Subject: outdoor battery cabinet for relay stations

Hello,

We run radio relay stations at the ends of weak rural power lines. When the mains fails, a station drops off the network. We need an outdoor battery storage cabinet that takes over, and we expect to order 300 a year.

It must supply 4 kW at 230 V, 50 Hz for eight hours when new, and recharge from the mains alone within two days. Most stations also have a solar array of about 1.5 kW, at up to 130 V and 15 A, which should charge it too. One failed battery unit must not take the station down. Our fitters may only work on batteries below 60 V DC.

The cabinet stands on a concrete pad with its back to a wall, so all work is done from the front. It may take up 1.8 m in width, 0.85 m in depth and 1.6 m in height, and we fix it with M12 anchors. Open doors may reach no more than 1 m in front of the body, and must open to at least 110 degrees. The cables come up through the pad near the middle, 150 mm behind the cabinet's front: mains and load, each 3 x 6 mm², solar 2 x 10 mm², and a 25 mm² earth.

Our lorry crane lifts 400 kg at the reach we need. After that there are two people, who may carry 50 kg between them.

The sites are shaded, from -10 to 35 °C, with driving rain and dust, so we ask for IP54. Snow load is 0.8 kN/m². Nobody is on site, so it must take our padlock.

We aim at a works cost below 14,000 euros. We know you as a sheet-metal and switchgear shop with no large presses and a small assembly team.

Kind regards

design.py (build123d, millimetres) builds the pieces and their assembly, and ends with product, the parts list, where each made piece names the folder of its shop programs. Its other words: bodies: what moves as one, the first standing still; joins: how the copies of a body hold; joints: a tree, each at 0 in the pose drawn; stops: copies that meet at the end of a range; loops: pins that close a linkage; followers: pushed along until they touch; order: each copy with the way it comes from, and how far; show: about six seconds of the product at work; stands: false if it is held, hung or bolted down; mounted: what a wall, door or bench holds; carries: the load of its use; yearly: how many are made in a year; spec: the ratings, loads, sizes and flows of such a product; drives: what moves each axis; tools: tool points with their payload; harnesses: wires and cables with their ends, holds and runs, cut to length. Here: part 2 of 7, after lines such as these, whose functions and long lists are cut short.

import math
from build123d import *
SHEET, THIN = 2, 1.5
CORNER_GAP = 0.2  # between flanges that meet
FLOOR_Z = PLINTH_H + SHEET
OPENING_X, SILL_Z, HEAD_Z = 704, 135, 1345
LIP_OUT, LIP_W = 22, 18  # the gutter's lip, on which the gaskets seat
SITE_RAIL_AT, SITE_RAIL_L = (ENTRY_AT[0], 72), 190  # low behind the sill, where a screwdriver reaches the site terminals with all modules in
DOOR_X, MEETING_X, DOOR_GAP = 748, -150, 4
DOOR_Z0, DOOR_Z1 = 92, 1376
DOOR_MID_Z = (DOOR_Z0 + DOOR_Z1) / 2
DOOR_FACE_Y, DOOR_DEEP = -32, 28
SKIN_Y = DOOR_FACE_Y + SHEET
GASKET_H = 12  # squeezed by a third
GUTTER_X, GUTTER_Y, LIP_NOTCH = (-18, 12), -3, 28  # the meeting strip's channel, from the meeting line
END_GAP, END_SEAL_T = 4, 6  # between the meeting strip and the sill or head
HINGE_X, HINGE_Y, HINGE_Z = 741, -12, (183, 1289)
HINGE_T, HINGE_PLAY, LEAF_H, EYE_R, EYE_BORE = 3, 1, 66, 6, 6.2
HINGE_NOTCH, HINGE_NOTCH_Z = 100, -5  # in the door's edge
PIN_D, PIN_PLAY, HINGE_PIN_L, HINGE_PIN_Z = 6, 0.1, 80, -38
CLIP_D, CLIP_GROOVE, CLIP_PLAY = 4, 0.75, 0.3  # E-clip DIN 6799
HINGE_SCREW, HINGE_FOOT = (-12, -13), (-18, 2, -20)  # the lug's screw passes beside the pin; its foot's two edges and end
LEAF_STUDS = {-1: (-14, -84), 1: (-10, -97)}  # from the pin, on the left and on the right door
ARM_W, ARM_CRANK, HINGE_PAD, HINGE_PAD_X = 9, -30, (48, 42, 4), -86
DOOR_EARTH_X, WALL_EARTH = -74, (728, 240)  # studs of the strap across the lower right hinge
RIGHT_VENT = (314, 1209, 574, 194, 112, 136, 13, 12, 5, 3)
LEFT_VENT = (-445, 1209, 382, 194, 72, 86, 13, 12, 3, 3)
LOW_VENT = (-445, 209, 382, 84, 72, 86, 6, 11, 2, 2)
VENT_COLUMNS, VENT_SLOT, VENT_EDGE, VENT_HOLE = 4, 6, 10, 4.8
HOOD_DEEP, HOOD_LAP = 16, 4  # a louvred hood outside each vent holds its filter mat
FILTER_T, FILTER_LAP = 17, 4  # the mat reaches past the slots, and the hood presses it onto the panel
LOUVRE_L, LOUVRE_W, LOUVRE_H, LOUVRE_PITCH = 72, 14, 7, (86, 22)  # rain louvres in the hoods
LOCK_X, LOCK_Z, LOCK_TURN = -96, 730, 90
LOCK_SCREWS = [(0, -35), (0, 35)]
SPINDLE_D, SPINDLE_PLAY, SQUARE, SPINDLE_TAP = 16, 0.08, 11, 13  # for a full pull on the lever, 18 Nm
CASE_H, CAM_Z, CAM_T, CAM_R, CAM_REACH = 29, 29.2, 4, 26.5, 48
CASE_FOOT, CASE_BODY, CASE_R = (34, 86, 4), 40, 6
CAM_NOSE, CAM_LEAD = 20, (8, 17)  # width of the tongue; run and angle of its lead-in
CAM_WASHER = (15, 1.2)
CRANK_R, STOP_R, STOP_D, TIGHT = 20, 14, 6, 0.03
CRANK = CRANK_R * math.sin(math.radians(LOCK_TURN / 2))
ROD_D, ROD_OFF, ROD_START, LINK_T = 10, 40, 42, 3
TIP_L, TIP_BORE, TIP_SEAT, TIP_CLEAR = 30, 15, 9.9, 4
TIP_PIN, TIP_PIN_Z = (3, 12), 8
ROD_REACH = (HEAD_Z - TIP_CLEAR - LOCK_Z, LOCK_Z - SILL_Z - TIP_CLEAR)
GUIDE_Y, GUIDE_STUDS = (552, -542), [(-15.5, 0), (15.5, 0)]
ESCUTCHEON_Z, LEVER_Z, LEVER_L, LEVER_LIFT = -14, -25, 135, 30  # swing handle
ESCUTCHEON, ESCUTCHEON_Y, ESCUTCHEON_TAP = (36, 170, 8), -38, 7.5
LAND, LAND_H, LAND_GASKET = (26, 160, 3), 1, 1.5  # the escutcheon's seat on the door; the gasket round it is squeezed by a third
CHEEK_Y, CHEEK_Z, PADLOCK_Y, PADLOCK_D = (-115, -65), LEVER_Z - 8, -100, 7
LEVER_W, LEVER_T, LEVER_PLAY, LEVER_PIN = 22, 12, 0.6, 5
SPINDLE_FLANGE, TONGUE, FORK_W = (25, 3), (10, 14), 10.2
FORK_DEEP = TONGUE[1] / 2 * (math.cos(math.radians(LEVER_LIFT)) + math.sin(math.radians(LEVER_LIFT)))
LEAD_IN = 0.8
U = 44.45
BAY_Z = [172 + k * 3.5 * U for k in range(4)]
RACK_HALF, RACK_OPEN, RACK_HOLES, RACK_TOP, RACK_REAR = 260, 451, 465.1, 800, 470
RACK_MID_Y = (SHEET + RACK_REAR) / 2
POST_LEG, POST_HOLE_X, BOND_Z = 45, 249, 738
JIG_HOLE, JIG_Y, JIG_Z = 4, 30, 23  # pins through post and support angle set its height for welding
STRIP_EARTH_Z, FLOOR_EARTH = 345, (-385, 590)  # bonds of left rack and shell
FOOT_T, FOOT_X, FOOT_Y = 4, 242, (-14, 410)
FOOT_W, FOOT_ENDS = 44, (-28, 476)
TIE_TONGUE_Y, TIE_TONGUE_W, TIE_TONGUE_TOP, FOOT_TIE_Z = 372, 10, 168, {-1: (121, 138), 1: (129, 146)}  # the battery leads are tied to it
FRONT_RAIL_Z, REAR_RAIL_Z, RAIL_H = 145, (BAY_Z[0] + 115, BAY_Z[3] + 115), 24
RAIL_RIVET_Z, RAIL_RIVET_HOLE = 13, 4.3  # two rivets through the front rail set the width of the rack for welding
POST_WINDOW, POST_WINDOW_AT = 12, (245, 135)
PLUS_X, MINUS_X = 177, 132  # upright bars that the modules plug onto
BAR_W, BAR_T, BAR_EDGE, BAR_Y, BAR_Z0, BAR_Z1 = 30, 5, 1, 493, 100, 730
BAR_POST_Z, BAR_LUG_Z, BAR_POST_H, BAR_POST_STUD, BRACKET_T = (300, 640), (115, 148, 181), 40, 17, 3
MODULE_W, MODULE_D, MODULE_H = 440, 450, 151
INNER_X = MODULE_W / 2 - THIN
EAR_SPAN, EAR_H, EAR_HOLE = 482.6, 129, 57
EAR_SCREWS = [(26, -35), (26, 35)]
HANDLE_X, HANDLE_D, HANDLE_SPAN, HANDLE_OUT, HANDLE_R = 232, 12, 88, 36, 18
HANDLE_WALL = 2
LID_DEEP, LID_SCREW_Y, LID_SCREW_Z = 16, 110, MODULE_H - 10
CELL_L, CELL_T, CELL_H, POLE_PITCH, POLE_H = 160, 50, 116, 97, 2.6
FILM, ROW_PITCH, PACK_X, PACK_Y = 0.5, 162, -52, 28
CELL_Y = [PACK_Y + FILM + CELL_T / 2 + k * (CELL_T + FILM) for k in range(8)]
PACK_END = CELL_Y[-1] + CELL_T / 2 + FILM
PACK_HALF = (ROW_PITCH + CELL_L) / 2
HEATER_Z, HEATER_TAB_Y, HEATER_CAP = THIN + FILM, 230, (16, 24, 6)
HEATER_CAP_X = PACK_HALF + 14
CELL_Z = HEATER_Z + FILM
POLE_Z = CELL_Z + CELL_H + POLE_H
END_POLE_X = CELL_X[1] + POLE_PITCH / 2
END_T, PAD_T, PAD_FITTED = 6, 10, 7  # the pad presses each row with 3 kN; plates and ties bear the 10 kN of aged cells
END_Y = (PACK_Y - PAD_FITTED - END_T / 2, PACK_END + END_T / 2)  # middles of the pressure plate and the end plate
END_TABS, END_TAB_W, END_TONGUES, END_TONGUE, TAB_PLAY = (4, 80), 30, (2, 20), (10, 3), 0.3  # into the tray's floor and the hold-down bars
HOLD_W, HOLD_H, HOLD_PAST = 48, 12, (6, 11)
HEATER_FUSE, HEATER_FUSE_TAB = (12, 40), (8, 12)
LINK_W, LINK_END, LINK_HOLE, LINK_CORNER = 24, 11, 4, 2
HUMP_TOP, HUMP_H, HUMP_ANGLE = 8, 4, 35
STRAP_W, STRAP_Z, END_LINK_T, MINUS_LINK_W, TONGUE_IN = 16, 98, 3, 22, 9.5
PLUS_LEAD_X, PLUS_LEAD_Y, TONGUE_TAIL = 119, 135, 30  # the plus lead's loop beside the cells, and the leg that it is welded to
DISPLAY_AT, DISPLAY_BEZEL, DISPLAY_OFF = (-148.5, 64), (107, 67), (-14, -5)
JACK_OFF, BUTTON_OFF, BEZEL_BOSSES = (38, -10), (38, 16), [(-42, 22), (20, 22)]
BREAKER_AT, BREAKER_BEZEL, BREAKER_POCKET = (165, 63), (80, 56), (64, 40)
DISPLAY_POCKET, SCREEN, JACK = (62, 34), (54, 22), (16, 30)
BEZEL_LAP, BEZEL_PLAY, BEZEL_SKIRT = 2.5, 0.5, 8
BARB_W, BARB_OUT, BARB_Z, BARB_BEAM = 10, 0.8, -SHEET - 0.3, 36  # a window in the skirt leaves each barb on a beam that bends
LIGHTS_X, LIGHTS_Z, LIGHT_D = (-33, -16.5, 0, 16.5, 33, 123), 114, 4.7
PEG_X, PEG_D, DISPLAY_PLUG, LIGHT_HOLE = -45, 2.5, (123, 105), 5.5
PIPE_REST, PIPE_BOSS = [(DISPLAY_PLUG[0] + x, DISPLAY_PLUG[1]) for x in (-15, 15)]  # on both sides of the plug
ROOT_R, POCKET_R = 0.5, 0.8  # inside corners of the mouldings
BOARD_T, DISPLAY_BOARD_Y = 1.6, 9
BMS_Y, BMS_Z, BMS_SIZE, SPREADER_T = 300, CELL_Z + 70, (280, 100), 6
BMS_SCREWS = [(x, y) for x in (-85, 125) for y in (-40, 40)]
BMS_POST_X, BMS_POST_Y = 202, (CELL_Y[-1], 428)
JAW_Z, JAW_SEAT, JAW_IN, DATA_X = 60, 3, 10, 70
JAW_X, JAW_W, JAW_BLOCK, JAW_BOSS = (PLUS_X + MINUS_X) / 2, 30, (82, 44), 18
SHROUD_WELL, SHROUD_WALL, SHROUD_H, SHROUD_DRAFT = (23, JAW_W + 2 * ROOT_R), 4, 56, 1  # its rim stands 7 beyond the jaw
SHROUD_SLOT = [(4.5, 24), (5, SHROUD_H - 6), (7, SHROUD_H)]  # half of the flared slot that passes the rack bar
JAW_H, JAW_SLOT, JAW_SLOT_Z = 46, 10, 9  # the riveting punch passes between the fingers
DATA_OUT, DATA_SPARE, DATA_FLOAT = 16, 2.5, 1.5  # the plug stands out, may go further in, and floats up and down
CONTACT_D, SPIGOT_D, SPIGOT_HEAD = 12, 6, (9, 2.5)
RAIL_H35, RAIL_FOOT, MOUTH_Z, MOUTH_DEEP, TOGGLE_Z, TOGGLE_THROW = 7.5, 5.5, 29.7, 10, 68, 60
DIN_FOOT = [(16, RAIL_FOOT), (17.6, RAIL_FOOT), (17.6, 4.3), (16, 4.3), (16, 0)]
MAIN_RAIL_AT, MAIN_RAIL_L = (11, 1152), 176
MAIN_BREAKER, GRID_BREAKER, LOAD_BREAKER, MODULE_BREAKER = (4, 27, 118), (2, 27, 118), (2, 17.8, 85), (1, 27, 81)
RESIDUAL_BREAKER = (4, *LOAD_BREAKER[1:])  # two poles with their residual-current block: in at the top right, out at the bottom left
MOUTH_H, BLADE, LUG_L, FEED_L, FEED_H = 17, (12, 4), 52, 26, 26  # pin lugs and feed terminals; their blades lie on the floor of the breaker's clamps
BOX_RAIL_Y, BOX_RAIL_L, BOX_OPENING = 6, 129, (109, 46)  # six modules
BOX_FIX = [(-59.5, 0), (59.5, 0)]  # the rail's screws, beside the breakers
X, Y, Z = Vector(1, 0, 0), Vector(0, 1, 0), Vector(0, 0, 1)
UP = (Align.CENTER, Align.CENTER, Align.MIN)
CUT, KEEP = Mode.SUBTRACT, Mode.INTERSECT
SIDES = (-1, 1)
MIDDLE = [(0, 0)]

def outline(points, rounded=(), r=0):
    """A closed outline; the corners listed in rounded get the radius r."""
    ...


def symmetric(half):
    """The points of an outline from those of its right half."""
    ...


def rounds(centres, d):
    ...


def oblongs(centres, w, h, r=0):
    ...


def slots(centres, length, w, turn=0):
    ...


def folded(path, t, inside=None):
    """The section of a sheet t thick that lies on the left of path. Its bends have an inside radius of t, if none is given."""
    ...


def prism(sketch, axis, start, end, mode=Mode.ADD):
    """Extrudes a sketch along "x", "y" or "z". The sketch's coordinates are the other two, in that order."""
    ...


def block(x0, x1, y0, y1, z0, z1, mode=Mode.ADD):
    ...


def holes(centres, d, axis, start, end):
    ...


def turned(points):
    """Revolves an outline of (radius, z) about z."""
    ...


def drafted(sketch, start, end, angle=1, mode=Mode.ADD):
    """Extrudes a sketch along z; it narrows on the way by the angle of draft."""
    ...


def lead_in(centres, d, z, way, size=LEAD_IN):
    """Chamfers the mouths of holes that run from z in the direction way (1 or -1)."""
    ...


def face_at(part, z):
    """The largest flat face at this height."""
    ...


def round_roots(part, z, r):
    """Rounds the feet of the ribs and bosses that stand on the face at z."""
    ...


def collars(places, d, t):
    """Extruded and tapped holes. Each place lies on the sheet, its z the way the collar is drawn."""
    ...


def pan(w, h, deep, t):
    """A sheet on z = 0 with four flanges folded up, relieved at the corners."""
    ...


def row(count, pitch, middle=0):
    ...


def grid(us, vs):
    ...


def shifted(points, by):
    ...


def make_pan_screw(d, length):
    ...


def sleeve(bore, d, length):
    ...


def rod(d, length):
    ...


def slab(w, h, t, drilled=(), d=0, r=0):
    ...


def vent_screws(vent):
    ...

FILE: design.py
def louvre():
    with BuildPart() as part:
        prism(outline([(-LOUVRE_W / 2, 0), (-LOUVRE_W / 2, -LOUVRE_H), (LOUVRE_W / 2, 0)]), "x", -LOUVRE_L / 2, LOUVRE_L / 2)
        prism(outline(symmetric([(LOUVRE_L / 2 - LOUVRE_H, -LOUVRE_H), (LOUVRE_L / 2, 0)])), "y", -LOUVRE_W, LOUVRE_W, KEEP)
    return part.part


def door_middle(side):
    return (side * DOOR_X + MEETING_X + side * DOOR_GAP / 2) / 2


def vent_middle(side, vent):
    return door_middle(side) - vent[0], vent[1] - DOOR_MID_Z


def louvre_spots(vent):
    return grid(*(row(round((size - 3 * VENT_EDGE) / pitch), pitch) for size, pitch in zip(vent[2:4], LOUVRE_PITCH)))


def filter_size(vent):
    """Of the mat, and of the window in the door through which it is changed."""
    length, pitch, rows, row_pitch = vent[4:8]
    return (VENT_COLUMNS - 1) * pitch + length + 2 * FILTER_LAP, (rows - 1) * row_pitch + VENT_SLOT + 2 * FILTER_LAP


def door(side, vents):
    middle = door_middle(side)
    half = DOOR_X - side * middle
    with BuildPart() as part:
        add(pan(2 * half, DOOR_Z1 - DOOR_Z0, DOOR_DEEP, SHEET))
        prism(oblongs([(-side * half, z + HINGE_NOTCH_Z - DOOR_MID_Z) for z in HINGE_Z], 3 * SHEET, HINGE_NOTCH), "z", 9, DOOR_DEEP, CUT)
        lips = grid([side * half], row(2, HEAD_Z - SILL_Z + 2 * (LIP_W + THIN) - LIP_NOTCH, (SILL_Z + HEAD_Z) / 2 - DOOR_MID_Z))
        prism(oblongs(lips, 3 * SHEET, LIP_NOTCH), "z", 9, DOOR_DEEP, CUT)  # the frame's lips and the end seals cross the meeting edge
        holes([(middle - side * (HINGE_X + x), z - DOOR_MID_Z) for x in LEAF_STUDS[side] for z in HINGE_Z], 5, "z", 0, SHEET)
        for vent in vents:
            prism(oblongs([vent_middle(side, vent)], *filter_size(vent)), "z", 0, SHEET, CUT)
            collars(under(shifted(vent_screws(vent), vent_middle(side, vent))), 4, SHEET)
    return part.part


def make_left_door():
    return door(-1, (LEFT_VENT, LOW_VENT))


def make_right_door():
    lock = (door_middle(1) - LOCK_X, LOCK_Z - DOOR_MID_Z)
    with BuildPart() as part:
        add(door(1, (RIGHT_VENT,)))
        holes([(door_middle(1) - HINGE_X - DOOR_EARTH_X, HINGE_Z[0] - DOOR_MID_Z)], 6, "z", 0, SHEET)
        holes([lock], SPINDLE_D + 2, "z", 0, SHEET)
        holes(shifted(LOCK_SCREWS, lock), 5.5, "z", 0, SHEET)
        holes([p for y in GUIDE_Y for p in shifted(GUIDE_STUDS, (lock[0], lock[1] + y))], 4, "z", 0, SHEET)
    return part.part


def make_meeting_strip():  # a hat section: it stiffens the left door's edge, and is the gutter for the right door's gasket
    (left, right), lip, low, high = (MEETING_X + x for x in GUTTER_X), -LIP_OUT, SILL_Z + END_GAP, HEAD_Z - END_GAP
    with BuildPart() as part:
        prism(folded([(left - 14, SKIN_Y), (left, SKIN_Y), (left, GUTTER_Y), (right, GUTTER_Y), (right, lip), (right + 14, lip)], THIN), "z", low, high)
        for z, way in ((low, 1), (high, -1)):
            block(left - THIN, right + THIN, GUTTER_Y - THIN, 0, z, z + way * 2 * THIN, CUT)
        tabs = [(lip, high - THIN), (GUTTER_Y, high - THIN), (GUTTER_Y, low + THIN), (lip, low + THIN)]  # they carry the end seals
        prism(folded(tabs, THIN), "x", left + THIN, right - THIN)
    return part.part


def make_end_seal():  # rides up onto the sill or the head as the door shuts, and leads the gutter's water out
    left, right, edge = GUTTER_X[0] - 2 * THIN, GUTTER_X[1] + 2 * THIN, -DOOR_GAP / 2 - 2 * SHEET
    with BuildPart() as part:
        prism(outline([(left, SKIN_Y), (edge, SKIN_Y), (edge, -LIP_OUT), (right, -LIP_OUT), (right, 0), (left, 0)], range(6), 1), "z", 0, END_SEAL_T)
    return part.part


def gasket(length):
    with BuildPart() as part:
        prism(outline(symmetric([(LIP_W / 2, 0), (LIP_W / 2, GASKET_H)]), (1, 2), 4), "x", -length / 2, length / 2)
    return part.part


def gasket_span(side):
    """From the meeting edge to the outside of the frame's lip."""
    return MEETING_X + side * (DOOR_GAP / 2 + 2 * SHEET), side * (OPENING_X + LIP_W)


def make_upright_gasket():
    return gasket(HEAD_Z - SILL_Z)


def make_left_gasket():
    return gasket(gasket_span(-1)[0] - gasket_span(-1)[1])


def make_right_gasket():
    return gasket(gasket_span(1)[1] - gasket_span(1)[0])


def vent_panel(vent):
    _, _, w, h, length, pitch, rows, row_pitch, *_ = vent
    with BuildPart() as part:
        add(slab(w, h, THIN, vent_screws(vent), VENT_HOLE, 4))
        prism(slots(grid(row(VENT_COLUMNS, pitch), row(rows, row_pitch)), length, VENT_SLOT), "z", 0, THIN, CUT)
    return part.part


def vent_hood(vent):  # welded to the door along its top and sides; rain drains at its open lower corners
    spots, blade = louvre_spots(vent), louvre()
    with BuildPart() as part:
        add(pan(vent[2] + 2 * HOOD_LAP, vent[3] + 2 * HOOD_LAP, HOOD_DEEP, THIN))
        with Locations(*spots):
            add(blade)
        with Locations(*[(u, v, THIN) for u, v in spots]):
            add(blade, mode=CUT)
    return part.part


def make_filter_mat(vent):
    return slab(*filter_size(vent), FILTER_T)


def make_right_vent():
    return vent_panel(RIGHT_VENT)


def make_left_vent():
    return vent_panel(LEFT_VENT)


def make_low_vent():
    return vent_panel(LOW_VENT)


def make_right_hood():
    return vent_hood(RIGHT_VENT)


def make_left_hood():
    return vent_hood(LEFT_VENT)


def make_low_hood():
    return vent_hood(LOW_VENT)


def make_right_hinge_lug():
    """A small angle in the frame's gutter. The pin is pressed through two of them."""
    base, (heel, toe, end) = -HINGE_Y, HINGE_FOOT
    with BuildPart() as part:
        prism(folded([(base, end), (base, 0), (-EYE_R, 0)], HINGE_T), "x", heel, EYE_R)
        ear = [(heel, base), (heel, 5), (-4, -EYE_R), (EYE_R, -EYE_R), (EYE_R, 3), (toe, 5.5), (toe, base)]
        prism(outline(ear, (2, 3), EYE_R - 0.5), "z", end, 0, KEEP)
        prism(outline([(toe, -3 * HINGE_T), (toe, end), (HINGE_SCREW[0] + EYE_R, end)]), "y", 0, base, CUT)
        holes(MIDDLE, PIN_D - TIGHT, "z", -HINGE_T, 0)
        holes([HINGE_SCREW], 5.5, "y", base - HINGE_T, base)
    return part.part


def make_left_hinge_lug():
    with BuildPart() as part:
        mirror(make_right_hinge_lug(), Plane.YZ)
    return part.part


def make_left_hinge_leaf():
    """A knuckle curled round the pin, and one slim arm, which runs under the gasket."""
    base, r, h, (_, far) = SKIN_Y - HINGE_Y, EYE_BORE / 2 + HINGE_T, LEAF_H / 2, LEAF_STUDS[-1]
    root = OPENING_X + LIP_W - HINGE_X
    with BuildPart() as part:
        prism(rounds(MIDDLE, 2 * r), "z", -h, h)
        holes(MIDDLE, EYE_BORE, "z", -h, h)
        block(-r, 0, -r, 0, -h, h, CUT)
        prism(folded([(root, base), (-EYE_BORE / 2, base), (-EYE_BORE / 2, 0)], HINGE_T), "z", -h, h)
        prism(outline([(root, -ARM_W), (root, ARM_W), (far - 8, 7), (far - 8, -7)], (2, 3), 6), "y", base, base + HINGE_T)
        holes(grid(LEAF_STUDS[-1], [0]), 5.5, "y", base, base + HINGE_T)
    return part.part


def make_right_hinge_leaf():
    """Two eyes, whose arms are cranked together onto a pad."""
    base, h, neck = SKIN_Y - HINGE_Y, LEAF_H / 2, HINGE_PAD_X + HINGE_PAD[0] / 2
    outer, inner, bridge = h - 2 * HINGE_T, h - 2 * HINGE_T - ARM_W, row(2, 12, LEAF_STUDS[1][0])
    with BuildPart() as part:
        prism(folded([(EYE_R, h), (base, h), (base, -h), (EYE_R, -h)], HINGE_T), "x", -12, EYE_R)
        prism(outline([(-12, base), (3, base), (3, -8), (EYE_R, -1), (EYE_R, EYE_R), (-EYE_R, EYE_R), (-12, -11)], (4, 5), EYE_R - 0.5), "z", -h, h, KEEP)
        # The arms pass under the gasket, so that the seal stays whole
        arms = [(-12, outer - 1), (ARM_CRANK, outer - 1), (neck, ARM_W - 2)]
        prism(outline(arms + [(u, -v) for u, v in arms[::-1]], (1, 4), ARM_W), "y", base, base + HINGE_T)
        prism(oblongs([(HINGE_PAD_X, 0)], *HINGE_PAD), "y", base, base + HINGE_T)
        fork = [(bridge[0], inner), (ARM_CRANK + 2, inner), (neck + 3, 0), (ARM_CRANK + 2, -inner), (bridge[0], -inner)]
        prism(outline(fork, range(5), 2), "y", base, base + HINGE_T, CUT)
        prism(oblongs([(bridge[1] + EYE_R, 0)], 2 * EYE_R, 2 * (inner - 2), 2), "y", base, base + HINGE_T, CUT)
        holes(MIDDLE, EYE_BORE, "z", -h, h)
        holes(grid(LEAF_STUDS[1], [0]), 5.5, "y", base, base + HINGE_T)
        holes([(DOOR_EARTH_X, 0)], 6.6, "y", base, base + HINGE_T)
    return part.part


def clipped_end(z):
    """The outline of a pivot's end beyond z: the groove of its E-clip, and a lead-in."""
    r, groove, end = (PIN_D - PIN_PLAY) / 2, z + CLIP_PLAY, z + 3.5
    return [(r, groove), (CLIP_D / 2, groove), (CLIP_D / 2, groove + CLIP_GROOVE), (r, groove + CLIP_GROOVE), *chamfered_end(r, end)]


def chamfered_end(r, z, way=1):
    """The outline of a shaft's end, from its side to the axis. way is the direction in which the end faces."""
    return [(r, z - way * LEAD_IN), (r - LEAD_IN, z), (0, z)]


def make_hinge_pin():
    return rod(PIN_D, HINGE_PIN_L)


# Lock

def make_lock_case():
    with BuildPart() as part:
        add(slab(*CASE_FOOT, LOCK_SCREWS, 5.5, CASE_R))
        prism(oblongs(MIDDLE, CASE_FOOT[0], CASE_BODY), "z", CASE_FOOT[2], CASE_H)
        holes(MIDDLE, SPINDLE_D, "z", 0, CASE_H)
        prism(rounds([(0, STOP_R)], STOP_D), "z", CASE_H, CASE_H + CAM_T)
    return part.part


def make_escutcheon():  # its cheeks bar the folded lever from turning
    w, gap = ESCUTCHEON[0] / 2, (LEVER_W + LEVER_PLAY) / 2
    with BuildPart() as part:
        prism(oblongs([(0, ESCUTCHEON_Y)], *ESCUTCHEON), "z", ESCUTCHEON_Z, -SHEET - LAND_H)
        prism(oblongs([(0, ESCUTCHEON_Y)], *LAND), "z", -SHEET - LAND_H, -SHEET)
        block(-w, w, *CHEEK_Y, CHEEK_Z, ESCUTCHEON_Z)
        block(-gap, gap, *CHEEK_Y, CHEEK_Z, LEVER_Z + LEVER_T / 2, CUT)
        holes(MIDDLE, SPINDLE_D, "z", ESCUTCHEON_Z, 0)
        holes(LOCK_SCREWS, 5, "z", -SHEET - ESCUTCHEON_TAP, 0)
        holes([(PADLOCK_Y, LEVER_Z)], PADLOCK_D, "x", -w, w)
    return part.part


def make_escutcheon_gasket():
    with BuildPart() as part:
        prism(oblongs(MIDDLE, *ESCUTCHEON), "z", 0, LAND_GASKET)
        prism(oblongs(MIDDLE, *LAND), "z", 0, LAND_GASKET, CUT)
    return part.part


def make_lock_spindle():
    r, end, flange = (SPINDLE_D - SPINDLE_PLAY) / 2, CAM_Z + CAM_T, ESCUTCHEON_Z - SPINDLE_FLANGE[1]
    with BuildPart() as part:
        turned([(0, flange), (SPINDLE_FLANGE[0] / 2, flange), (SPINDLE_FLANGE[0] / 2, ESCUTCHEON_Z), (r, ESCUTCHEON_Z), (r, CAM_Z), (0, CAM_Z)])
        prism(oblongs(MIDDLE, SQUARE - SPINDLE_PLAY, SQUARE - SPINDLE_PLAY), "z", CAM_Z, end - 0.2)
        prism(oblongs(MIDDLE, *TONGUE), "z", LEVER_Z - TONGUE[1] / 2, flange)
        prism(rounds([(0, LEVER_Z)], LEVER_PIN - PIN_PLAY), "x", -LEVER_W / 2, LEVER_W / 2)
        holes(MIDDLE, 5, "z", end - SPINDLE_TAP, end)
    return part.part


def make_lock_lever():
    r, w = LEVER_T / 2, LEVER_W / 2
    with BuildPart() as part:
        prism(slots([((r - LEVER_L) / 2, 0)], LEVER_L + r, LEVER_T), "x", -w, w)
        block(-FORK_W / 2, FORK_W / 2, -FORK_DEEP, r, -r, r, CUT)  # the fork's floor ends the lift
        holes(MIDDLE, LEVER_PIN, "x", -w, w)
        holes([(PADLOCK_Y, 0)], PADLOCK_D, "x", -w, w)
    return part.part


def make_cam_screw():
    """Pan screw with a captive large washer, whose face is z = 0."""
    with BuildPart() as part:
        add(rod(*CAM_WASHER))
        with Locations((0, 0, CAM_WASHER[1])):
            add(make_pan_screw(5, 12))
    return part.part


def make_lock_cam():
    edge, (run, angle) = CAM_NOSE / 2, CAM_LEAD
    with BuildPart() as part:
        Cylinder(CAM_R, CAM_T, align=UP)
        prism(oblongs([(0, -CAM_REACH / 2)], CAM_NOSE, CAM_REACH, 6), "z", 0, CAM_T)
        prism(outline([(edge - run, 0), (edge, 0), (edge, run * math.tan(math.radians(angle)))]), "y", -CAM_REACH, -CAM_R, CUT)
        prism(oblongs(MIDDLE, SQUARE, SQUARE), "z", 0, CAM_T, CUT)
        holes([(CRANK, -CRANK), (-CRANK, CRANK)], PIN_D, "z", 0, CAM_T)
        with BuildSketch():
            SlotArc(Edge.make_circle(STOP_R, start_angle=90 - LOCK_TURN, end_angle=90), STOP_D + 0.3)
        extrude(amount=CAM_T, mode=CUT)
    return part.part


def make_crank_pin():
    """Its seat is knurled, and pressed into the cam."""
    seat, top, tight = CAM_Z + CAM_T, ROD_OFF + LINK_T / 2, (PIN_D + TIGHT) / 2
    with BuildPart() as part:
        collar = [(tight, seat), (5, seat), (5, top - LINK_T), ((PIN_D - PIN_PLAY) / 2, top - LINK_T)]
        turned([(0, CAM_Z), (tight - 0.2, CAM_Z), (tight, CAM_Z + 0.5), *collar, *clipped_end(top)])
    return part.part


def make_rod_link():
    """Cranked, so that both rods lie in one line."""
    a, b, r = CRANK - 7, CRANK + 7, ROD_D / 2
    with BuildPart() as part:
        points = [(a, -b), (b, -b), (b, 16), (10, 34), (9, 58), (r, 58), (r, ROD_START), (-r, ROD_START), (-r, 58), (-9, 58), (-10, 34), (a, 14)]
        prism(outline(points, (0, 1, 2, 11), 6), "z", -LINK_T / 2, LINK_T / 2)
        holes([(CRANK, -CRANK)], PIN_D, "z", -LINK_T, LINK_T)
    return part.part


def lock_rod(reach):
    seat = reach - TIP_L - ROD_START
    with BuildPart() as part:
        add(rod(ROD_D, seat + TIP_BORE))
        holes([(0, seat + TIP_PIN_Z)], TIP_PIN[0], "x", -ROD_D, ROD_D)
    return part.part


def make_upper_rod():
    return lock_rod(ROD_REACH[0])


def make_lower_rod():
    return lock_rod(ROD_REACH[1])


def make_tip_pin():
    return sleeve(1.8, *TIP_PIN)


def make_rod_tip():
    """Pressed onto the rod, and pinned. Its cone draws the door onto the gasket."""
    r = TIP_SEAT / 2
    with BuildPart() as part:
        turned([(r, 0), (6.4, 0), (6.4, TIP_L - 12), (2.5, TIP_L), (0, TIP_L), (0, TIP_BORE), (r, TIP_BORE)])
        lead_in(MIDDLE, 2 * r, 0, 1, 0.5)
        holes([(0, TIP_PIN_Z)], TIP_PIN[0], "x", -ROD_D, ROD_D)
    return part.part


def make_rod_guide():
    with BuildPart() as part:
        prism(outline(symmetric([(22, 0), (22, 4), (3, 4), (3, ROD_OFF)]), (2, 5), 3), "y", -14, 14)
        prism(rounds([(0, ROD_OFF)], 18), "y", -14, 14)
        holes([(0, ROD_OFF)], ROD_D + 0.5, "y", -14, 14)
        holes(GUIDE_STUDS, 4.5, "z", 0, 4)
    return part.part


# Racks

def make_right_post():
    """19 inch post: 9.5 mm square holes, 465.1 apart across the rack."""
    with BuildPart() as part:
        prism(folded([(RACK_OPEN / 2, SHEET), (RACK_HALF, SHEET), (RACK_HALF, SHEET + POST_LEG)], SHEET), "z", FLOOR_Z + FOOT_T, RACK_TOP)
        heights = [z for bay in BAY_Z for z in row(4, 2 * EAR_HOLE / 3, bay + MODULE_H / 2)]
        prism(oblongs(grid([RACK_HOLES / 2], heights), 9.5, 9.5), "y", 0, 2 * SHEET, CUT)
        prism(oblongs([POST_WINDOW_AT], POST_WINDOW, POST_WINDOW), "y", 0, 2 * SHEET, CUT)
        holes([(POST_HOLE_X, BOND_Z + k * U) for k in range(-14, 2) if k not in (-13, 0)], 5.5, "y", 0, 2 * SHEET)
        holes([(POST_HOLE_X, FRONT_RAIL_Z + RAIL_RIVET_Z)], RAIL_RIVET_HOLE, "y", 0, 2 * SHEET)
        holes([(JIG_Y, z + JIG_Z) for z in BAY_Z], JIG_HOLE, "x", RACK_HALF - SHEET, RACK_HALF)
        collars([facing((POST_HOLE_X, 2 * SHEET, BOND_Z), Y)], 6, SHEET)  # earth bolt
    return part.part


def make_left_post():
    with BuildPart() as part:
        mirror(make_right_post(), Plane.YZ)
    return part.part


def make_rack_foot():
    """A runner under the front and the rear post."""
    w, (front, rear) = FOOT_W / 2, FOOT_ENDS
    with BuildPart() as part:
        prism(oblongs([(0, (front + rear) / 2)], FOOT_W, rear - front, 4), "z", 0, FOOT_T)
        prism(folded([(-w - 3 * FOOT_T, TIE_TONGUE_TOP - FLOOR_Z), (-w - 3 * FOOT_T, 0), (0, 0)], FOOT_T), "y", *row(2, TIE_TONGUE_W, TIE_TONGUE_Y))
        holes(grid([0], FOOT_Y), 9, "z", 0, FOOT_T)
    return part.part


def make_rack_rail():
    with BuildPart() as part:
        prism(folded([(18, RAIL_H), (2 * SHEET, RAIL_H), (2 * SHEET, 0)], SHEET), "x", 2 * SHEET - RACK_HALF, RACK_HALF - 2 * SHEET)
        holes(grid(row(2, 2 * POST_HOLE_X), [RAIL_RIVET_Z]), RAIL_RIVET_HOLE, "y", 2 * SHEET, 3 * SHEET)
    return part.part


def make_support_angle():  # its step guides the module onto the bars
    step, wall = MODULE_W / 2 + 1.5 + SHEET, RACK_HALF - SHEET
    with BuildPart() as part:
        prism(folded([(196, -SHEET), (step, -SHEET), (step, 9.5), (wall, 9.5), (wall, 30)], SHEET), "y", 12 - RACK_MID_Y, RACK_MID_Y - 12)
        holes(grid(row(2, 2 * (RACK_MID_Y - JIG_Y)), [JIG_Z]), JIG_HOLE, "x", wall - SHEET, wall)
    return part.part


def make_bar_bracket():
    face = PLUS_X + BAR_T / 2 + BAR_POST_H
    with BuildPart() as part:
        prism(folded([(face, BAR_Y + 18), (face, RACK_REAR), (RACK_HALF - 6, RACK_REAR)], BRACKET_T), "z", -20, 20)
        holes([(BAR_Y, 0)], 9, "x", face, face + BRACKET_T)
    return part.part


def make_rack_bar():  # bar 30 x 5
    with BuildPart() as part:
        prism(oblongs(MIDDLE, BAR_T, BAR_W, BAR_EDGE), "z", BAR_Z0, BAR_Z1)
        holes(grid([0], BAR_POST_Z), 9, "x", -BAR_T, BAR_T)
        holes(grid([0], BAR_LUG_Z), 8, "x", -BAR_T, BAR_T)  # for self-clinching studs M8
    return part.part


def insulator(d, high, thread):
    with BuildPart() as part:
        Cylinder(0.4 * d, high, align=UP)
        with BuildSketch(Plane.XY.offset(0.3 * high)):
            RegularPolygon(d / 2, 8)
        extrude(amount=0.4 * high)
        holes(MIDDLE, thread, "z", 0, 0.35 * high)
        holes(MIDDLE, thread, "z", 0.65 * high, high)
    return part.part


def make_rack_insulator():
    return insulator(40, BAR_POST_H, 8)


def make_stud_insulator():
    with BuildPart() as part:
        add(make_rack_insulator())
        prism(rounds(MIDDLE, 8), "z", -BAR_POST_STUD, BAR_POST_H / 2)
    return part.part


def make_data_strip():
    with BuildPart() as part:
        block(DATA_X - 22, DATA_X + 22, RACK_REAR - SHEET, RACK_REAR, BAY_Z[0] + 35, REAR_RAIL_Z[1] + RAIL_H)
        prism(oblongs([(DATA_X, z + JAW_Z) for z in BAY_Z], 30, 16.6), "y", RACK_REAR - SHEET, RACK_REAR, CUT)
        collars([facing((DATA_X, RACK_REAR, STRIP_EARTH_Z), Y)], 5, SHEET)  # earth screw
    return part.part


def make_data_socket():  # floats 2 to each side in its cut-out; its funnel finds the plug, whose push the flange passes to the strip
    with BuildPart() as part:
        prism(oblongs(MIDDLE, 26, 16), "z", -14, 8)
        prism(oblongs(MIDDLE, 36, 22), "z", -SHEET - 2, -SHEET)
        prism(outline(symmetric([(9, 0), (8, 5)])), "x", -4, 4)  # latches
        prism(oblongs(MIDDLE, 20.4, 10.4), "z", -14, MODULE_D + DATA_OUT + DATA_SPARE - RACK_REAR, CUT)
        drafted(oblongs(MIDDLE, 24.4, 14.4), -14, -12, 45, CUT)
    return part.part


def make_data_plug():
    with BuildPart() as part:
        prism(oblongs(MIDDLE, 20, 10), "z", -7, DATA_OUT)
        chamfer(part.edges().group_by(Axis.Z)[-1], 1)
        prism(oblongs(MIDDLE, 26, 18), "z", 0, 2)
        prism(outline(symmetric([(10, -6), (10.6, -THIN)])), "y", -3, 3)  # latches
    return part.part


# Battery module

def ear_screws():
    return shifted(EAR_SCREWS, (0, MODULE_H / 2))


def lid_screws():
    return [facing((s * MODULE_W / 2, LID_SCREW_Y, LID_SCREW_Z), s * X) for s in SIDES] + [facing((0, MODULE_D, LID_SCREW_Z), Y)]

def make_module_tray():
    w, top, rear = MODULE_W / 2, MODULE_H - 1, MODULE_D - THIN
    with BuildPart() as part:
        prism(folded([(-w, top), (-w, 0), (w, 0), (w, top)], THIN), "y", SHEET + 0.5, rear - THIN)
        prism(folded([(MODULE_D - 10, 0), (MODULE_D, 0), (MODULE_D, top)], THIN), "x", THIN - INNER_X, INNER_X - THIN)
        block(CORNER_GAP - INNER_X, INNER_X - CORNER_GAP, rear, MODULE_D, 2 * THIN, top)
        for s in SIDES:
            block(s * INNER_X, s * w, rear - THIN, rear - CORNER_GAP, 2 * THIN, top)
        holes(ear_screws(), 4.5, "x", -w, w)
        holes([(LID_SCREW_Y, LID_SCREW_Z)], 3.4, "x", -w, w)
        holes([(0, LID_SCREW_Z)], 3.4, "y", rear, MODULE_D)
        prism(oblongs(grid(row(*END_TABS, PACK_X), END_Y), END_TAB_W + 2 * TAB_PLAY, END_T + TAB_PLAY), "z", 0, THIN, CUT)
        holes([(PACK_X, END_Y[0])], 3.4, "z", 0, THIN)
        holes([(BMS_Y - u, BMS_Z + v) for u, v in BMS_SCREWS], 3, "x", INNER_X, w)
        holes(grid((PLUS_X, MINUS_X), [JAW_Z]), JAW_BOSS, "y", rear, MODULE_D)
        holes([(JAW_X, JAW_Z)], 3.4, "y", rear, MODULE_D)
        prism(oblongs([(DATA_X, JAW_Z)], 20.2, 10 + 2 * DATA_FLOAT), "y", rear, MODULE_D, CUT)
        prism(slots(grid(row(6, 50, PACK_X), [132]), 36, 4), "y", rear, MODULE_D, CUT)  # way out for cell gas
    return part.part


def make_module_lid():
    long = MODULE_D - THIN
    with BuildPart() as part:
        with Locations(Location((0, long / 2, MODULE_H), (180, 0, 0))):
            add(pan(2 * INNER_X, long, LID_DEEP, THIN))
        collars([seat * Location((0, 0, -2 * THIN), (180, 0, 0)) for seat in lid_screws()], 3, THIN)
    return part.part


def make_module_front():
    with BuildPart() as part:
        prism(folded([(-INNER_X, 38), (-INNER_X, 0), (INNER_X, 0), (INNER_X, 38)], SHEET), "z", 2 * THIN, MODULE_H - LID_DEEP - 0.8)
        block(2 * SHEET - INNER_X, INNER_X - 2 * SHEET, 0, SHEET, 0, 2 * THIN)
        collars([facing((s * (INNER_X - SHEET), y, z), -s * X) for s in SIDES for y, z in ear_screws()], 4, SHEET)
        for at, (w, h) in ((DISPLAY_AT, DISPLAY_BEZEL), (BREAKER_AT, BREAKER_BEZEL)):
            prism(oblongs([at], w - 2 * BEZEL_LAP, h - 2 * BEZEL_LAP), "y", 0, SHEET, CUT)
        holes(grid(LIGHTS_X, [LIGHTS_Z]), LIGHT_HOLE, "y", 0, SHEET)
    return part.part


def make_rack_ear():
    """19 inch ear: 482.6 over the pair, holes 465.1 apart."""
    leg = MODULE_W / 2 + SHEET
    with BuildPart() as part:
        prism(folded([(EAR_SPAN / 2, SHEET), (leg, SHEET), (leg, 40)], SHEET), "z", -EAR_H / 2, EAR_H / 2)
        holes([(RACK_HOLES / 2, s * EAR_HOLE) for s in SIDES], 7, "y", 0, SHEET)
        holes(grid([HANDLE_X], row(2, HANDLE_SPAN)), 4, "y", 0, SHEET)  # vent the handle for welding and coating
        holes(EAR_SCREWS, 4.5, "x", leg - SHEET, leg)
    return part.part


def make_module_handle():
    h = HANDLE_SPAN / 2
    with BuildPart() as part:
        with BuildLine(Plane.YZ):
            FilletPolyline((0, -h), (-HANDLE_OUT, -h), (-HANDLE_OUT, h), (0, h), radius=HANDLE_R)
        with BuildSketch(Plane.XZ):
            with Locations((0, -h)):
                Circle(HANDLE_D / 2)
                Circle(HANDLE_D / 2 - HANDLE_WALL, mode=CUT)
        sweep()
    return part.part


def make_cell():
    with BuildPart() as part:
        Box(CELL_L, CELL_T, CELL_H, align=UP)
        chamfer(part.edges().filter_by(Axis.X).group_by(Axis.Z)[0], 1)
        prism(oblongs(MIDDLE, 26, 20), "z", CELL_H - 1, CELL_H, CUT)  # vent
        prism(rounds(grid(row(2, POLE_PITCH), [0]), 16), "z", CELL_H, CELL_H + POLE_H)
    return part.part


def make_cell_separator():  # folded to and fro between the eight pairs of cells
    end, side, step = PACK_HALF + 2 * FILM, CELL_T / 2 + FILM, CELL_T + FILM
    wave = [(end, -side), (end, side), (FILM - end, side), (FILM - end, side + CELL_T)]
    path = [p for k in range(0, len(CELL_Y), 2) for p in shifted(wave, (0, k * step))][:-2]
    with BuildPart() as part:
        prism(folded([(-PACK_HALF, -side), *path, (-PACK_HALF, path[-1][1])], FILM), "z", 0, CELL_H)
    return part.part


def make_pack_liner():
    with BuildPart() as part:
        prism(folded([(PACK_Y, THIN), (PACK_END, THIN), (PACK_END, CELL_Z + CELL_H)], FILM), "x", -PACK_HALF, PACK_HALF)
    return part.part


def make_cell_heater():  # warms the cells for charging in frost; the cap on its tab holds the thermostat and the thermal fuse
    long, wide, high = HEATER_CAP
    with BuildPart() as part:
        block(-PACK_HALF, PACK_HALF, PACK_Y, PACK_END - 2, 0, FILM)
        block(PACK_HALF, HEATER_CAP_X + long / 2, *row(2, wide, HEATER_TAB_Y), 0, FILM)
        prism(oblongs([(HEATER_CAP_X, HEATER_TAB_Y)], long, wide), "z", FILM, high)
    return part.part


def make_heater_fuse():  # hangs under the plus strap by its tab, so that the heater's wire is fused where it begins
    (d, long), (wide, tab) = HEATER_FUSE, HEATER_FUSE_TAB
    with BuildPart() as part:
        prism(oblongs([(0, -d / 2)], d, d, 3), "y", d / 2 - long, d / 2)
        block(-wide / 2, wide / 2, d / 2 - long - tab, 0, -1, 0)
    return part.part


def stack_plate():
    """Its tabs and tongues pass the push of the cells to the tray's floor and the hold-down bars."""
    top, (wide, high) = CELL_Z + CELL_H, END_TONGUE
    with BuildPart() as part:
        with BuildSketch(Plane.XZ):
            add(oblongs([(0, (THIN + top) / 2)], 2 * PACK_HALF, top - THIN, 3))
            add(oblongs(grid(row(*END_TABS), [THIN]), END_TAB_W, 2 * THIN))
            add(oblongs([(u, top) for x in row(2, ROW_PITCH) for u in row(*END_TONGUES, x)], wide, 2 * high))
        extrude(amount=END_T / 2, both=True)
    return part.part


def make_end_plate():  # welded into the tray behind the cells
    with BuildPart() as part:
        add(stack_plate())
        holes(grid(row(2, ROW_PITCH), [0]), 3, "z", CELL_Z + CELL_H - 9, CELL_Z + CELL_H)
    return part.part


def make_pressure_plate():  # goes in after the cells; a ram squeezes its pad until the tabs drop into their slots
    with BuildPart() as part:
        add(stack_plate())
        prism(oblongs(shifted([JACK_OFF], (DISPLAY_AT[0] - PACK_X, DISPLAY_AT[1])), JACK[0] + 6, JACK[1] + 6, 4), "y", -END_T, END_T, CUT)
        holes(MIDDLE, 3, "z", THIN, THIN + 9)
    return part.part


def make_pressure_pad():  # takes up the cells' scatter and their swelling
    return slab(2 * PACK_HALF - 2, CELL_H - 4, PAD_T, r=3)


def make_hold_down_bar():  # ties the two plates; slotted over the vents
    w = HOLD_W / 2
    with BuildPart() as part:
        prism(folded([(-w, HOLD_H), (-w, 0), (w, 0), (w, HOLD_H)], SHEET), "y", END_Y[0] - HOLD_PAST[0], END_Y[1] + HOLD_PAST[1])
        prism(slots(grid([0], CELL_Y), 28, 18), "z", 0, SHEET, CUT)
        prism(oblongs(grid(row(*END_TONGUES), END_Y), END_TONGUE[0] + 2 * TAB_PLAY, END_T + TAB_PLAY), "z", 0, SHEET, CUT)
        holes([(0, END_Y[1])], 3.4, "z", 0, SHEET)
    return part.part


def cell_link(pitch):  # humped so that the cells may swell
    foot, end = HUMP_TOP / 2 + HUMP_H / math.tan(math.radians(HUMP_ANGLE)), pitch / 2 + LINK_END
    with BuildPart() as part:
        prism(folded(symmetric([(-end, 0), (-foot, 0), (-HUMP_TOP / 2, HUMP_H)]), SHEET), "y", -LINK_W / 2, LINK_W / 2)
        fillet(part.edges().filter_by(Axis.Z), LINK_CORNER)
        holes(grid(row(2, pitch), [0]), LINK_HOLE, "z", 0, SHEET)  # the laser finds the pole through it
    return part.part


def make_cross_link():
    return cell_link(ROW_PITCH - POLE_PITCH)


def make_row_link():
    return cell_link(CELL_T + FILM)


def make_plus_link():  # first cell to the flexible plus lead, which lets the cells move as they swell
    with BuildPart() as part:
        block(END_POLE_X - LINK_END, PLUS_LEAD_X + LINK_END, -LINK_W / 2, LINK_W / 2, 0, END_LINK_T)
        fillet(part.edges().filter_by(Axis.Z), LINK_CORNER)
        holes([(END_POLE_X, 0)], LINK_HOLE, "z", 0, END_LINK_T)
    return part.part


def make_breaker_tongue():  # ends the plus lead, and lies flat on the floor of the breaker's clamp
    tip, floor = BREAKER_AT[0] - MODULE_BREAKER[2] / 2 + TONGUE_IN, MOUTH_H / 2
    with BuildPart() as part:
        prism(folded([(tip, floor), (PLUS_LEAD_X, floor), (PLUS_LEAD_X, floor + TONGUE_TAIL)], SHEET), "z", -STRAP_W / 2, STRAP_W / 2)
    return part.part


def make_minus_link():  # last cell to the management board
    with BuildPart() as part:
        block(END_POLE_X - 10, BMS_POST_X + 7, STRAP_W / 2 - MINUS_LINK_W, STRAP_W / 2, 0, END_LINK_T)
        holes([(BMS_POST_X, 0)], 6.4, "z", 0, END_LINK_T)
    return part.part


def make_plus_strap():  # breaker to the rear jaw
    w, rear, end, floor = STRAP_W / 2, MODULE_D - JAW_IN, BREAKER_AT[0] + MODULE_BREAKER[2] / 2, CELL_Y[0] + MOUTH_H / 2
    riser, edge, (low, high) = end + 4.5, floor - 2 * SHEET, row(2, STRAP_W, BREAKER_AT[1])
    with BuildPart() as part:
        path = [(rear, JAW_Z - 9), (rear, STRAP_Z), (edge - STRAP_W, STRAP_Z)]
        prism(folded(path, SHEET), "x", PLUS_X - w, PLUS_X + w)
        prism(folded([(riser, low), (riser, STRAP_Z), (PLUS_X, STRAP_Z)], SHEET), "y", edge - STRAP_W, edge)
        prism(folded([(riser, edge - STRAP_W), (riser, floor), (end - TONGUE_IN, floor)], SHEET), "z", low, high)
        holes([(PLUS_X, JAW_Z)], SPIGOT_D, "y", rear - SHEET, rear)
    return part.part


def make_minus_strap():  # management board to the rear jaw
    w, rear, y = STRAP_W / 2, MODULE_D - JAW_IN, BMS_POST_Y[1]
    with BuildPart() as part:
        prism(folded([(rear, JAW_Z - 9), (rear, POLE_Z + SHEET), (y, POLE_Z + SHEET)], SHEET), "x", MINUS_X - w, MINUS_X + w)
        block(MINUS_X - w, BMS_POST_X + 7, y - w, y + w, POLE_Z, POLE_Z + SHEET)
        holes([(BMS_POST_X, y)], 6.4, "z", POLE_Z, POLE_Z + SHEET)
        holes([(MINUS_X, JAW_Z)], SPIGOT_D, "y", rear - SHEET, rear)
    return part.part


def make_jaw_block():  # carries both jaws through the rear wall, each sunk in a shroud on which the module may be set down
    bosses = grid(row(2, PLUS_X - MINUS_X), [0])
    with BuildPart() as part:
        drafted(oblongs(MIDDLE, *JAW_BLOCK, 4), 0, JAW_SEAT)
        drafted(rounds(bosses, JAW_BOSS - 2 * ROOT_R), 0, -JAW_IN)
        round_roots(part, 0, ROOT_R)
        drafted(oblongs(bosses, *(v + 2 * SHROUD_WALL for v in SHROUD_WELL), 1 + SHROUD_WALL), JAW_SEAT, SHROUD_H, SHROUD_DRAFT)
        drafted(rounds(MIDDLE, 6.5), JAW_SEAT, 11)
        round_roots(part, JAW_SEAT, ROOT_R)
        with BuildPart(mode=CUT) as wells:  # their ends keep the jaws upright
            drafted(oblongs(bosses, *SHROUD_WELL, 1), JAW_SEAT, SHROUD_H, -SHROUD_DRAFT)
            fillet(wells.edges().group_by(Axis.Z)[0], ROOT_R)
        for spot in bosses:
            prism(outline(shifted(symmetric(SHROUD_SLOT), spot), (0, 5), 2), "y", -JAW_W, JAW_W, CUT)
        holes(MIDDLE, 2.3, "z", 0, 9)
        drafted(rounds(bosses, CONTACT_D + 0.3), JAW_SEAT, -JAW_IN, 0.5, CUT)
    return part.part


def make_contact_jaw():  # grips a bar 5 thick with two pairs of fingers
    g = BAR_T / 2
    with BuildPart() as part:
        prism(folded(symmetric([(g + 4, JAW_H), (g, 39), (g, 28), (9, 13), (9, THIN)]), THIN, 2 * THIN), "y", -JAW_W / 2, JAW_W / 2)
        prism(oblongs([(0, JAW_SLOT_Z + JAW_H / 2)], JAW_SLOT, JAW_H, 2), "x", -JAW_W, JAW_W, CUT)
        holes(MIDDLE, SPIGOT_D, "z", 0, THIN)
    return part.part


def make_contact_pin():  # riveted over jaw and strap, which bear on its shoulders
    (head, high), ends = SPIGOT_HEAD, (-JAW_IN - SHEET, JAW_SEAT + THIN)
    with BuildPart() as part:
        prism(rounds(MIDDLE, CONTACT_D), "z", -JAW_IN, JAW_SEAT)
        prism(rounds(MIDDLE, SPIGOT_D), "z", *ends)
        for s, z in zip(SIDES, ends):
            prism(rounds(MIDDLE, head), "z", z, z + s * high)
        rims = part.edges().filter_by(GeomType.CIRCLE).sort_by(Axis.Z)
        fillet([rims[0], rims[-1]], 1)
    return part.part


def make_heat_spreader():
    return slab(*BMS_SIZE, SPREADER_T, BMS_SCREWS, 3.4)


def make_thermal_pad():
    return slab(*BMS_SIZE, FILM, BMS_SCREWS, 3.4)


def make_management_board():
    return slab(*BMS_SIZE, BOARD_T, BMS_SCREWS, 3.2, 2)


def make_board_terminal():
    """Two screw posts, battery minus and pack minus."""
    with BuildPart() as part:
        block(BMS_POST_X - 7, INNER_X - SPREADER_T - FILM - BOARD_T, BMS_POST_Y[0] - 8, BMS_POST_Y[1] + 8, -14, 0)
        holes(grid([BMS_POST_X], BMS_POST_Y), 6, "z", -10, 0)
    return part.part


def bezel(size, pocket_at, pocket, bosses=()):
    """A frame that snaps into the module's front, with a raised rim round its pocket."""
    w, h = (v - 2 * BEZEL_LAP - BEZEL_PLAY for v in size)
    inside = oblongs(MIDDLE, w - 3, h - 3, 2.5).face()
    with BuildPart() as part:
        drafted(oblongs(MIDDLE, *size, 7), 0, 2)
        drafted(oblongs(MIDDLE, w, h, 4), 0, -BEZEL_SKIRT)
        prism(outline(symmetric([(h / 2 - 0.2, -BEZEL_SKIRT), (h / 2 + BARB_OUT, BARB_Z - 0.5), (h / 2 + BARB_OUT, BARB_Z)])), "x", *row(2, BARB_W))
        drafted(inside, -BEZEL_SKIRT, 0, mode=CUT)
        drafted(oblongs([pocket_at], pocket[0] + 4, pocket[1] + 4, 7), 0, -DISPLAY_BOARD_Y)
        if bosses:
            drafted(rounds(bosses, 5.6), 0, -DISPLAY_BOARD_Y)
        fillet([edge for edge in part.edges().filter_by_position(Axis.Z, -0.01, 0.01) if inside.is_inside(edge @ 0.5)], ROOT_R)
        prism(oblongs(grid([0], row(2, size[1])), BARB_BEAM, 4 * BEZEL_LAP), "z", BARB_Z, 0, CUT)
        drafted(oblongs([pocket_at], pocket[0] + 7, pocket[1] + 7, 8.5), 2, 4.5)
        round_roots(part, 2, ROOT_R)
        drafted(oblongs([pocket_at], *pocket, 5), 4.5, 2 - DISPLAY_BOARD_Y, mode=CUT)
        fillet(face_at(part, 2 - DISPLAY_BOARD_Y).edges(), POCKET_R)
        fillet(part.edges().group_by(Axis.Z)[-1], 1.5)
    return part.part


def make_display_bezel():
    with BuildPart() as part:
        add(bezel(DISPLAY_BEZEL, DISPLAY_OFF, DISPLAY_POCKET, BEZEL_BOSSES))
        holes(BEZEL_BOSSES, 2.3, "z", -DISPLAY_BOARD_Y, 0)
        prism(oblongs([DISPLAY_OFF], SCREEN[0] + 0.4, SCREEN[1] + 0.4), "z", -DISPLAY_BOARD_Y, 0, CUT)
        prism(oblongs([JACK_OFF], JACK[0] + 0.4, JACK[1] + 0.4), "z", 0, 2, CUT)
        holes([BUTTON_OFF], 9.4, "z", 0, 2)
    return part.part


def make_breaker_bezel():
    with BuildPart() as part:
        add(bezel(BREAKER_BEZEL, (0, 0), BREAKER_POCKET))
        prism(oblongs(MIDDLE, 46, MODULE_BREAKER[1] + 0.5), "z", -DISPLAY_BOARD_Y, 0, CUT)  # cover window for a modular device
    return part.part


def make_display_board():
    with BuildPart() as part:
        prism(outline([(-204, 30), (-85, 30), (-85, 100), (144, 100), (144, 124), (-204, 124)], range(6), 2), "z", 0, BOARD_T)
        prism(oblongs(shifted([JACK_OFF], DISPLAY_AT), JACK[0] + 1, JACK[1] + 1, 1), "z", 0, BOARD_T, CUT)
        holes([*shifted(BEZEL_BOSSES, DISPLAY_AT), PIPE_BOSS], 3.2, "z", 0, BOARD_T)
        holes([(PEG_X, LIGHTS_Z)], PEG_D, "z", 0, BOARD_T)
    return part.part


def make_module_display():
    return slab(*SCREEN, 3)


def make_data_jack():
    """Two RJ45 sockets, one above the other, let into the board."""
    with BuildPart() as part:
        prism(oblongs(MIDDLE, *JACK), "z", -9, 11)
        prism(oblongs(MIDDLE, JACK[0] + 6, JACK[1] - 6), "z", 0, 0.5)  # solder tails
        prism(oblongs(grid([0], row(2, 14.5)), 11.8, 8.4), "z", -3, 11, CUT)
    return part.part


def make_power_button():
    return rod(9, 12.5)


def make_light_pipe():
    """Bonded behind the front. A peg, a rest and a boss carry the arm of the display board."""
    back, lights, peg = -SHEET - 3, grid(LIGHTS_X, [LIGHTS_Z]), (PEG_X, LIGHTS_Z)
    left, knee, right, low, waist, top = PEG_X - 4.5, PIPE_REST[0] - 4.5, PIPE_BOSS[0] + 4.5, PIPE_BOSS[1] - 4.5, *row(2, 9, LIGHTS_Z)
    with BuildPart() as part:
        drafted(outline([(left, waist), (knee, waist), (knee, low), (right, low), (right, top), (left, top)], range(6), 3), -SHEET, back)
        prism(rounds(lights, LIGHT_D), "z", -SHEET, 1)
        fillet(part.edges().group_by(Axis.Z)[-1], 0.8)
        drafted(rounds(lights, 4), back, 2 - DISPLAY_BOARD_Y, 5)
        drafted(rounds([peg, PIPE_REST], 4), back, -DISPLAY_BOARD_Y)
        drafted(rounds([PIPE_BOSS], 6), back, -DISPLAY_BOARD_Y)
        round_roots(part, back, POCKET_R)
        holes([PIPE_BOSS], 2.3, "z", -DISPLAY_BOARD_Y, 0)
        prism(rounds([peg], PEG_D - 0.2), "z", -DISPLAY_BOARD_Y - BOARD_T - 0.5, -DISPLAY_BOARD_Y)
        chamfer(part.edges().group_by(Axis.Z)[0], 0.4)
    return part.part


# Rails, breakers and trunking

def rail_screws(length):
    return grid(row(2, length - 24), [0])


def din_rail(length, drilled=True):
    """DIN rail 35 x 7.5."""
    with BuildPart() as part:
        half = [(13.5, 0), (13.5, RAIL_H35 - 1), (17.5, RAIL_H35 - 1), (17.5, RAIL_H35), (12.5, RAIL_H35), (12.5, 1)]
        prism(outline(symmetric(half)), "x", -length / 2, length / 2)
        if drilled:
            prism(slots(rail_screws(length), 15, 5.3), "z", 0, 1, CUT)
    return part.part


def make_main_rail():
    return din_rail(MAIN_RAIL_L)


def make_box_rail():
    with BuildPart() as part:
        add(din_rail(BOX_RAIL_L, False))
        holes(BOX_FIX, 5.8, "z", 0, 1)
    return part.part


def make_site_rail():
    return din_rail(SITE_RAIL_L, False)


def make_module_rail():
    return din_rail(80, False)


def breaker(poles, pitch, high):
    """Modular device with a DIN foot; its terminals open toward +y and -y."""
    w, xs = poles * pitch, row(poles, pitch)
    with BuildPart() as part:
        side = [*DIN_FOOT, (high / 2, 0), (high / 2, 49.5), (22.5, 49.5), (22.5, 73.5)]
        prism(outline(symmetric(side)), "x", -w / 2, w / 2)
        prism(oblongs(grid(xs, row(2, high)), pitch - 8, 2 * MOUTH_DEEP), "z", *row(2, MOUTH_H, MOUTH_Z), CUT)
        holes(grid(xs, row(2, high - 18)), 8, "z", 43, 49.5)
        prism(rounds([(0, TOGGLE_Z)], 10.2), "x", 3 - w / 2, w / 2 - 3, CUT)
        prism(outline(symmetric([(2.9, TOGGLE_Z), (6.1, 73.5)])), "x", 3 - w / 2, w / 2 - 3, CUT)
        if poles > 1:
            prism(oblongs(grid(row(poles - 1, pitch), [0]), 0.8, high), "z", 48.5, 73.5, CUT)
    return part.part


def toggle(poles, pitch, _):
    w = poles * pitch / 2 - 3.1
    with BuildPart() as part:
        prism(rounds(MIDDLE, 10), "x", -w, w)
        prism(oblongs([(0, 8)], 5, 16, 1.5), "x", -w, w)
    return part.part


def make_main_breaker():
    return breaker(*MAIN_BREAKER)


def make_main_breaker_toggle():
    return toggle(*MAIN_BREAKER)


def make_grid_breaker():
    return breaker(*GRID_BREAKER)


def make_grid_breaker_toggle():
    return toggle(*GRID_BREAKER)


def make_load_breaker():
    return breaker(*LOAD_BREAKER)


def make_load_breaker_toggle():
    return toggle(*LOAD_BREAKER)


def make_residual_breaker():
    return breaker(*RESIDUAL_BREAKER)


def make_residual_breaker_toggle():
    return toggle(*RESIDUAL_BREAKER)


def make_module_breaker():
    """Its clamps are screwed down on the tongues of the plus strap and the plus lead."""
    _, pitch, high = MODULE_BREAKER
    floor, top = row(2, MOUTH_H, MOUTH_Z)
    with BuildPart() as part:
        add(breaker(*MODULE_BREAKER))
        for s in SIDES:
            block(*row(2, pitch - 8), s * (high / 2 - MOUTH_DEEP), s * (high / 2 - 1), floor + SHEET, top)
    return part.part


def make_module_breaker_toggle():
    return toggle(*MODULE_BREAKER)
